**Kick-off: wooden flower stool (small plant stand)**

Schools that buy our craft materials keep asking for a small wooden stand that lifts a potted plant above the window frame. We want one in the catalogue, delivered ready to use. Plan on 2,000 a year.

What it has to do:

- Hold one pot on a saucer up to 135 mm across, with the saucer 160 to 210 mm above the sill.
- Carry a wet pot of 4 kg. Children put pots down anywhere, so it must neither tip nor break with that weight at the very edge.
- Stand on a sill 200 mm deep, whichever way it is turned, with nothing over the edge.
- Stand without rocking: no more than a 0.5 mm gap under it on a flat surface.
- Weigh no more than 450 g, so that a carton of twenty stays easy to lift.
- Let an eight-year-old pick it up empty with one hand, with no sharp corners in the grip.

It lives indoors, but water gets spilt on it most days. The surface under the pot must wipe dry, with nowhere for water to collect. It must not leave rust marks on a white sill. Teachers want to see the wood.

Works cost, materials and labour together, should stay under €6. That matters more than shaving the last gram.

We are a small woodworking shop. We can make our own jigs and fences, but at this volume there is no money for special cutters or other bought tooling. One person will put the stands together, so keep the number of joints low and make the pieces find their own positions.

Please come back with a layout, the pieces and how we make each one, and a check against every point above.

**Design reasoning**

## What a carelessly placed pot does

A 4 kg pot weighs 39 N. I rate the stand for 50 N up to 70 mm off its axis, and work the sums with 50 N right at the rim, which is harsher. That load sets three things: where the stand tips, how hard the top pulls on its joint, and the bending stress in the foot.

The saucer is 135 mm, so I make the top 150 mm across, which leaves 7.5 mm all round. The rim is then 75 mm from the axis.

## One post or several, and what it stands on

| Choice | Option | Result |
|---|---|---|
| Support | Four legs | Four joints in the top, plus rails against sideways knocks; four lengths to match |
| | **One central column** | One joint at each end, and a natural place to grip |
| Foot | Square plate, 140 x 140 x 20 mm | 196 g against 92 g for a cross, so the stand weighs about 475 g; thinning it needs another board size, and a wide board can cup and rock |
| | Three arms | Even at the sill's limit, the tipping line is only 66 mm out; 50 N at the rim gives 50 x 9 = 450 N·mm against about 240 from the stand's weight |
| | **Four arms in a cross** | Tipping line 72.5 mm out with arms well inside the sill |
| Top | Square, 150 mm | 212 mm across its corners, too wide for the sill; they lie 18.5 mm past the arm tips, and 50 N there tips the stand |
| | **Octagon, 150 mm across flats** | Rim 75 mm out in every tipping direction, and blunt corners |

A round top would carry the pot as well. The octagon's straight edges can be sanded on a flat belt.

## How long the arms must be

The stand weighs 3.6 N. To hold 50 N at 75 mm, the tipping line must be at least 75 x 50 / 53.6 = 70 mm from the axis. The line runs between the corners of neighbouring arms. With bars 30 mm wide and 175 mm long it lies at (87.5 + 15) / √2 = 72.5 mm. The rim overhangs it by 2.5 mm: 50 x 2.5 = 125 N·mm, against 3.6 x 72.5 = 261 N·mm holding the stand down.

The arms point at the middles of four flats and reach 12.5 mm beyond them. A 10 x 10 mm bevel takes the sharp upper edge off each tip.

## A cross that lies flat

Two bars stacked would leave one pair of arms in the air, so they are half-lapped. Each notch is 30.2 mm long for a 30 mm bar. Both notch floors lie 10 mm above the underside of their own bar. All four arms therefore meet the sill in one plane, even if the planed strip is a little thick or thin.

With the pot over one arm, its tip takes 50 x 75 / 87.5 = 43 N. The weakest section is the upper bar's 10 mm web at its dowel hole: 3,750 N·mm / (20 x 10² / 6) = 11 MPa, without help from the other bar. Clear pine breaks at about 80 MPa in bending along the grain. The notch's corners lie on the stretched underside, though, and could split sooner, which this sum doesn't cover. That must be worked out and load-tested before release; if it fails, the upper bar needs a shallower notch and the lower bar a deeper one.

## The column and its square ends

The foot and top are each 20 mm thick, so a 150 mm column gives 190 mm overall, inside the height range.

The column is 40 x 40 mm with a square block 20 mm high left at each end. The blocks do two jobs: they hold the top level, and they give the lathe jaws something to grip. Turned 45 degrees to the arms, the whole lower square rests on wood. Set parallel to them, it would overhang at four corners.

Between the blocks is a round barrel, 110 mm long, 30.5 mm in diameter at the ends and 40 mm in the middle. A plain square post would save the turning, but it puts four corners in the child's hand.

## Holding it together without metal

Screws could rust on the sill, and a through joint would open the upper face to water. I use one bought beech dowel, 10 x 40 mm, at each end of the column, with water-resistant PVA glue (class D3).

End grain glues poorly, so I assume that the glue on the column's end face has failed. The top then tilts about the block's edge, 20 mm from the axis, and pulls the dowel with 50 x (75 - 20) / 20 = 138 N. Between its flutes the dowel has about 15.4 mm of gluing width. Over 12.5 mm of depth, with end grain counted at a quarter, that is worth 120 mm², so the glue sees 1.1 MPa. I would trust PVA with about 2 MPa for good.

- **In the top:** 14 mm deep, flat-bottomed, leaving 6 mm of wood. An ordinary drill point would take 3 mm of that.
- **In the foot:** 16 mm, through the upper bar's web and 6 mm into the lower bar, so the dowel also pins the lap.
- **In the column:** both holes are 28 mm deep. The dowels use 26 and 24 mm, so the joints close on their faces and the column goes either way up.

A dowel on the axis centres the column and the top, but lets them turn while the glue is wet. A top glued on 22.5 degrees out would put a corner, 81.2 mm from the axis, beyond the middle of a tipping line: 50 x (81.2 - 72.5) = 435 N·mm against 261, and the stand tips. So each end of the column has a second, thinner beech dowel, 6 x 25 mm, 14 mm from both centre lines of the block. It goes 12 mm into the top or into an arm of the upper bar, and 13 mm into a 14 mm hole in the column. Both column holes are at the same corner, so the column still goes either way up. The sum for the pull on the top leaves the thin dowel out.

## Pieces from planed stock

The wood volume is about 732 cm³. In beech, at 0.70 g/cm³, that is 512 g and too heavy. In pine, at 0.50, it is 366 g, and pine is cheaper too.

| Piece | Material | Process | What the process asks |
|---|---|---|---|
| Top | Pine board, 20 mm | Routed underside up; outline and holes in one set-up | Outside corners only; blind, flat-bottomed holes |
| Column | Pine, 40 mm square, grain upright | Crosscut, drilled at both ends, turned | Blocks to grip; holes on the axis for the centre; thin holes that end inside the blocks |
| Upper foot bar | Pine strip, 30 x 20 mm | Ends mitred; notch and hole routed, then turned over for the thin dowel's hole | A notch right across the bar, so no rounded inside corners |
| Lower foot bar | The same strip | Ends mitred; notch and blind hole routed | Depths taken from the underside |
| Dowels, 2 | Beech, fluted | Bought | 10 mm holes, a stock cutter size |
| Thin dowels, 2 | Beech, fluted | Bought | 6 mm holes, also a stock cutter size |

At 2,000 a year, stock sections and stock cutters serve the €6 aim. Both bars come from one strip, and the same two dowels serve either end of the column.

## Gluing up, then sealing

The pieces are sanded and glued bare, on a flat plate. The lap and the thin dowels set the angles.

1. Lay the lower bar notch up, glue it, and press the upper bar across it.
2. Push a glued dowel through the upper bar until it stops in the lower one, and a thin one into the upper bar's arm until it stops.
3. Glue the column onto both dowels, which hold it at 45 degrees to the arms.
4. Glue the other two dowels into the top until they stop.
5. Lower the top and its dowels onto the column; the thin one brings a flat parallel to the block.
6. Clamp, let the glue cure, and spray the whole stand with clear varnish.

Varnishing last covers the glue lines and both faces of the top, and needs no masking.

## Check against the brief

| Target | Verdict |
|---|---|
| Saucer up to 135 mm | Met: 150 mm across flats |
| Saucer 160 to 210 mm up | Met: 190 mm |
| 4 kg at the edge, no tipping | Met: 39 x 2.5 = 98 N·mm against 261 |
| 4 kg at the edge, no breaking | To be tested, at the upper bar's notch too; 1.1 MPa in the top's dowel joint at 50 N |
| 200 mm sill, any way round | Met: 178 mm across opposite arm corners |
| Gap no more than 0.5 mm | To be tested; the arms share one plane by design |
| No more than 450 g | Met: about 370 g |
| One-handed lift, no sharp corners | To be tested with children; the grip is round for 110 mm |
| Wipes dry | Met: flat, unbroken upper face |
| Daily spills | To be tested |
| No rust marks | Met: no metal |
| Wood visible | Met: clear varnish |
| Under €6 | Not costed; served by pine, stock sections and stock cutters; the thin dowels add a second size and four holes. Materials and timed labour must be added up before release |
| 2,000 a year, no special tooling | Tooling: met, stock cutters and shop-made jigs. Volume: not shown; about 40 a week, to be set against the times from a trial batch |
| Few joints, self-locating | Few joints: met, three. Self-locating: met; the lap and the dowels on the axis centre the pieces, and a thinner dowel off the axis at each end of the column sets the angles of the column and top |

Weak spots still open:

- Only 6 mm of wood covers the top's dowel hole. A shallower hole would leave more wood but less glue.
- Good practice is two dowel diameters of depth on each side. A 20 mm board cannot give 20 mm and stay closed. If the joint breaks under test, the top must be thicker and its hole deeper.
- The varnish is the only barrier to water. If it wears through, the top can cup and hold water. Should the spill test show that, the stand needs a tougher varnish or more coats.

design.py (build123d, millimetres) builds the pieces and their assembly, and ends with product, the parts list, where each made piece names the folder of its shop programs. Its other words: joins: how the copies of a body hold; order: each copy with the way it comes from, and how far; carries: the load of its use; yearly: how many are made in a year; spec: the ratings, loads, sizes and flows of such a product.

FILE: design.py
"""Wooden flower stool: an octagonal top on a turned column and a half-lapped cross foot."""
import math

from build123d import *


TOP_FLATS = 150
TOP_SIDES = 8
TOP_T = 20

COLUMN_W = 40  # planed square, and the barrel's diameter at its middle
COLUMN_L = 150
BLOCK_H = 20  # square left at each end
BARREL_END_D = 30.5

BAR_L = 175
BAR_W = 30
BAR_H = 20
BEVEL = 10  # at 45 degrees, on the upper edge of each end
BAR_ANGLE = 45  # of the arms to the column's sides
LAP_PLAY = 0.2
LAP_W = BAR_W + LAP_PLAY
LAP_Z = BAR_H / 2  # where the notch floors meet, from the underside of both bars

# Stock fluted beech dowel 10 x 40, in holes of its own diameter
WOOD_DOWEL_D = 10  # diameter, and the drill's
WOOD_DOWEL_L = 40  # length
WOOD_DOWEL_FLUTES = 20  # glue flutes round the dowel (0: plain)
WOOD_DOWEL_FLUTE_R = 0.4  # radius of a flute, which is also its depth
WOOD_DOWEL_CHAMFER = 1.5  # chamfer at both ends

DOWEL_IN_TOP = 14  # to the floor of its hole
DOWEL_IN_FOOT = 16  # through the upper bar into the lower one, so that it pins the lap
GLUE_ROOM = 2  # in the column, beyond the upper dowel's end
COLUMN_HOLE_DEPTH = WOOD_DOWEL_L - DOWEL_IN_TOP + GLUE_ROOM  # at both ends, so that it goes either way up
DRILL_ANGLE = 118
DRILL_POINT = WOOD_DOWEL_D / 2 / math.tan(math.radians(DRILL_ANGLE / 2))

# Thinner stock dowel 6 x 25, off the axis at each end of the column, which sets the angles
THIN_DOWEL_D = 6
THIN_DOWEL_L = 25
THIN_DOWEL_FLUTES = 12
THIN_DOWEL_XY = (14, -14)  # from the axis, over an arm of the upper bar
THIN_DOWEL_IN = 12  # to the floor of its hole, in the top and in the foot
THIN_HOLE_DEPTH = THIN_DOWEL_L - THIN_DOWEL_IN + 1  # in the column, with room for glue; ends inside the block
THIN_DRILL_POINT = THIN_DOWEL_D / 2 / math.tan(math.radians(DRILL_ANGLE / 2))

POT_NEWTONS = 50  # a large pot of wet soil
POT_OFFSET = 70  # from the axis, when it is set down near the rim

TOP_Z = BAR_H + COLUMN_L
ON_BASE = (Align.CENTER, Align.CENTER, Align.MIN)


def make_top():
    with BuildPart() as top:
        with BuildSketch():
            RegularPolygon(TOP_FLATS / 2, TOP_SIDES, major_radius=False, rotation=180 / TOP_SIDES)
        extrude(amount=TOP_T)
        # flat-bottomed dowel holes in the underside
        Cylinder(WOOD_DOWEL_D / 2, DOWEL_IN_TOP, align=ON_BASE, mode=Mode.SUBTRACT)
        with Locations((*THIN_DOWEL_XY, 0)):
            Cylinder(THIN_DOWEL_D / 2, THIN_DOWEL_IN, align=ON_BASE, mode=Mode.SUBTRACT)
    return top.part


def make_column():
    with BuildPart() as column:
        with BuildSketch(Plane.XZ):  # barrel
            with BuildLine():
                low, high = (BARREL_END_D / 2, BLOCK_H), (BARREL_END_D / 2, COLUMN_L - BLOCK_H)
                ThreePointArc(low, (COLUMN_W / 2, COLUMN_L / 2), high)
                Polyline(high, (0, COLUMN_L - BLOCK_H), (0, BLOCK_H), low)
            make_face()
        revolve(axis=Axis.Z)
        with Locations((0, 0, 0), (0, 0, COLUMN_L - BLOCK_H)):
            Box(COLUMN_W, COLUMN_W, BLOCK_H, align=ON_BASE)
        with BuildSketch(Plane.XZ):  # dowel hole in each end
            Polygon((0, 0), (WOOD_DOWEL_D / 2, 0), (WOOD_DOWEL_D / 2, COLUMN_HOLE_DEPTH),
                    (0, COLUMN_HOLE_DEPTH + DRILL_POINT), align=None)
            mirror(about=Plane.XZ.offset(-COLUMN_L / 2))
        revolve(axis=Axis.Z, mode=Mode.SUBTRACT)
        # thin dowel's hole in each end, at the same corner
        with Locations(Location((*THIN_DOWEL_XY, 0)), Location((*THIN_DOWEL_XY, COLUMN_L), (180, 0, 0))):
            Cylinder(THIN_DOWEL_D / 2, THIN_HOLE_DEPTH, align=ON_BASE, mode=Mode.SUBTRACT)
            with Locations((0, 0, THIN_HOLE_DEPTH)):
                Cone(THIN_DOWEL_D / 2, 0, THIN_DRILL_POINT, align=ON_BASE, mode=Mode.SUBTRACT)
    return column.part


def foot_bar(notch_z):
    """A bevelled strip with its dowel hole and its half-lap notch, which rises from notch_z."""
    with BuildPart() as bar:
        Box(BAR_L, BAR_W, BAR_H, align=ON_BASE)
        chamfer(bar.edges().filter_by(Axis.Y).group_by(Axis.Z)[-1], BEVEL)
        with Locations((0, 0, notch_z)):
            Box(LAP_W, BAR_W, LAP_Z, align=ON_BASE, mode=Mode.SUBTRACT)
        with Locations((0, 0, BAR_H)):  # through the upper bar's web, blind in the lower bar's
            Hole(WOOD_DOWEL_D / 2, DOWEL_IN_FOOT)
    return bar.part


def make_lower_foot_bar():
    return foot_bar(LAP_Z)


def make_upper_foot_bar():
    with BuildPart() as bar:
        add(foot_bar(0))
        with Locations((math.hypot(*THIN_DOWEL_XY), 0, BAR_H)):  # thin dowel's blind hole, in one arm
            Hole(THIN_DOWEL_D / 2, THIN_DOWEL_IN)
    return bar.part


def fluted_dowel(diameter, length, flutes):
    with BuildPart() as dowel:
        with BuildSketch():
            Circle(diameter / 2)
            for k in range(flutes):
                a = 2 * math.pi * (k + 0.5) / flutes
                with Locations((diameter / 2 * math.cos(a), diameter / 2 * math.sin(a))):
                    Circle(WOOD_DOWEL_FLUTE_R, mode=Mode.SUBTRACT)
        extrude(amount=length / 2, both=True)
        with BuildPart(mode=Mode.INTERSECT):  # a wider rod whose chamfers trim the ends
            Cylinder(diameter / 2 + 1, length)
            chamfer(edges().filter_by(GeomType.CIRCLE), WOOD_DOWEL_CHAMFER + 1)
    return dowel.part


def make_wood_dowel_dowel():
    return fluted_dowel(WOOD_DOWEL_D, WOOD_DOWEL_L, WOOD_DOWEL_FLUTES)


def make_wood_dowel_thin_dowel():
    return fluted_dowel(THIN_DOWEL_D, THIN_DOWEL_L, THIN_DOWEL_FLUTES)


if __name__ == "__main__":
    dowel = make_wood_dowel_dowel()
    thin_dowel = make_wood_dowel_thin_dowel()
    assembly = Compound(children=[
        Location((0, 0, 0), (0, 0, BAR_ANGLE)) * make_lower_foot_bar(),  # Lower foot bar-1
        Location((0, 0, 0), (0, 0, -BAR_ANGLE)) * make_upper_foot_bar(),  # Upper foot bar-1
        Location((0, 0, BAR_H - DOWEL_IN_FOOT + WOOD_DOWEL_L / 2)) * dowel,  # Dowel-1
        Location((*THIN_DOWEL_XY, BAR_H - THIN_DOWEL_IN + THIN_DOWEL_L / 2)) * thin_dowel,  # Thin dowel-1
        Location((0, 0, BAR_H)) * make_column(),  # Column-1
        Location((0, 0, TOP_Z + DOWEL_IN_TOP - WOOD_DOWEL_L / 2)) * dowel,  # Dowel-2
        Location((*THIN_DOWEL_XY, TOP_Z + THIN_DOWEL_IN - THIN_DOWEL_L / 2)) * thin_dowel,  # Thin dowel-2
        Location((0, 0, TOP_Z)) * make_top(),  # Top-1
    ])

product = {
    "name": "Wooden flower stool",
    "yearly": 2000,
    "pieces": {  # sanded and glued bare; the stand is then varnished clear as a whole
        "Top": {"folder": "top", "material": "pine", "finish": "pine"},
        "Column": {"folder": "column", "material": "pine", "finish": "pine"},
        "Upper foot bar": {"folder": "upper_foot_bar", "material": "pine", "finish": "pine"},
        "Lower foot bar": {"folder": "lower_foot_bar", "material": "pine", "finish": "pine"},
        "Dowel": {"bought": f"wood dowel {WOOD_DOWEL_D} x {WOOD_DOWEL_L}, beech, fluted",
                  "material": "beech", "finish": "beech", "grams": 2.09},
        "Thin dowel": {"bought": f"wood dowel {THIN_DOWEL_D} x {THIN_DOWEL_L}, beech, fluted",
                       "material": "beech", "finish": "beech", "grams": 0.45},
    },
    "joins": [  # water-resistant white wood glue, PVA class D3
        ["Upper foot bar-1", "Lower foot bar-1", "glue"],
        ["Dowel-1", "Lower foot bar-1", "glue"],
        ["Dowel-1", "Upper foot bar-1", "glue"],
        ["Dowel-1", "Column-1", "glue"],
        ["Thin dowel-1", "Upper foot bar-1", "glue"],
        ["Thin dowel-1", "Column-1", "glue"],
        ["Column-1", "Upper foot bar-1", "glue"],
        ["Column-1", "Lower foot bar-1", "glue"],  # two corners of the block stand on its arms
        ["Dowel-2", "Column-1", "glue"],
        ["Dowel-2", "Top-1", "glue"],
        ["Thin dowel-2", "Column-1", "glue"],
        ["Thin dowel-2", "Top-1", "glue"],
        ["Top-1", "Column-1", "glue"],
    ],
    "order": [  # on a flat plate; the thin dowels set the angles of the column and the top
        {"put": ["Lower foot bar-1"]},
        *[{"put": [copy], "from": [0, 0, 1], "travel": WOOD_DOWEL_L}
          for copy in ("Upper foot bar-1", "Dowel-1", "Thin dowel-1", "Column-1")],
        {"group": "dowelled top", "steps": [  # the dowels go home in the top first, which sets their depth
            {"put": ["Top-1"]}, {"put": ["Dowel-2"], "from": [0, 0, -1], "travel": WOOD_DOWEL_L},
            {"put": ["Thin dowel-2"], "from": [0, 0, -1], "travel": WOOD_DOWEL_L}]},
        {"put": ["@dowelled top"], "from": [0, 0, 1], "travel": WOOD_DOWEL_L},
    ],
    "carries": [{"on": ["Top-1"], "newtons": POT_NEWTONS}],
    "spec": {"size": [TOP_FLATS, TOP_FLATS, TOP_Z + TOP_T], "grams": 370,
             "loads": [{"on": "Top-1", "newtons": POT_NEWTONS, "way": [0, 0, -1], "at": [0, -POT_OFFSET, TOP_Z + TOP_T]}]},
}
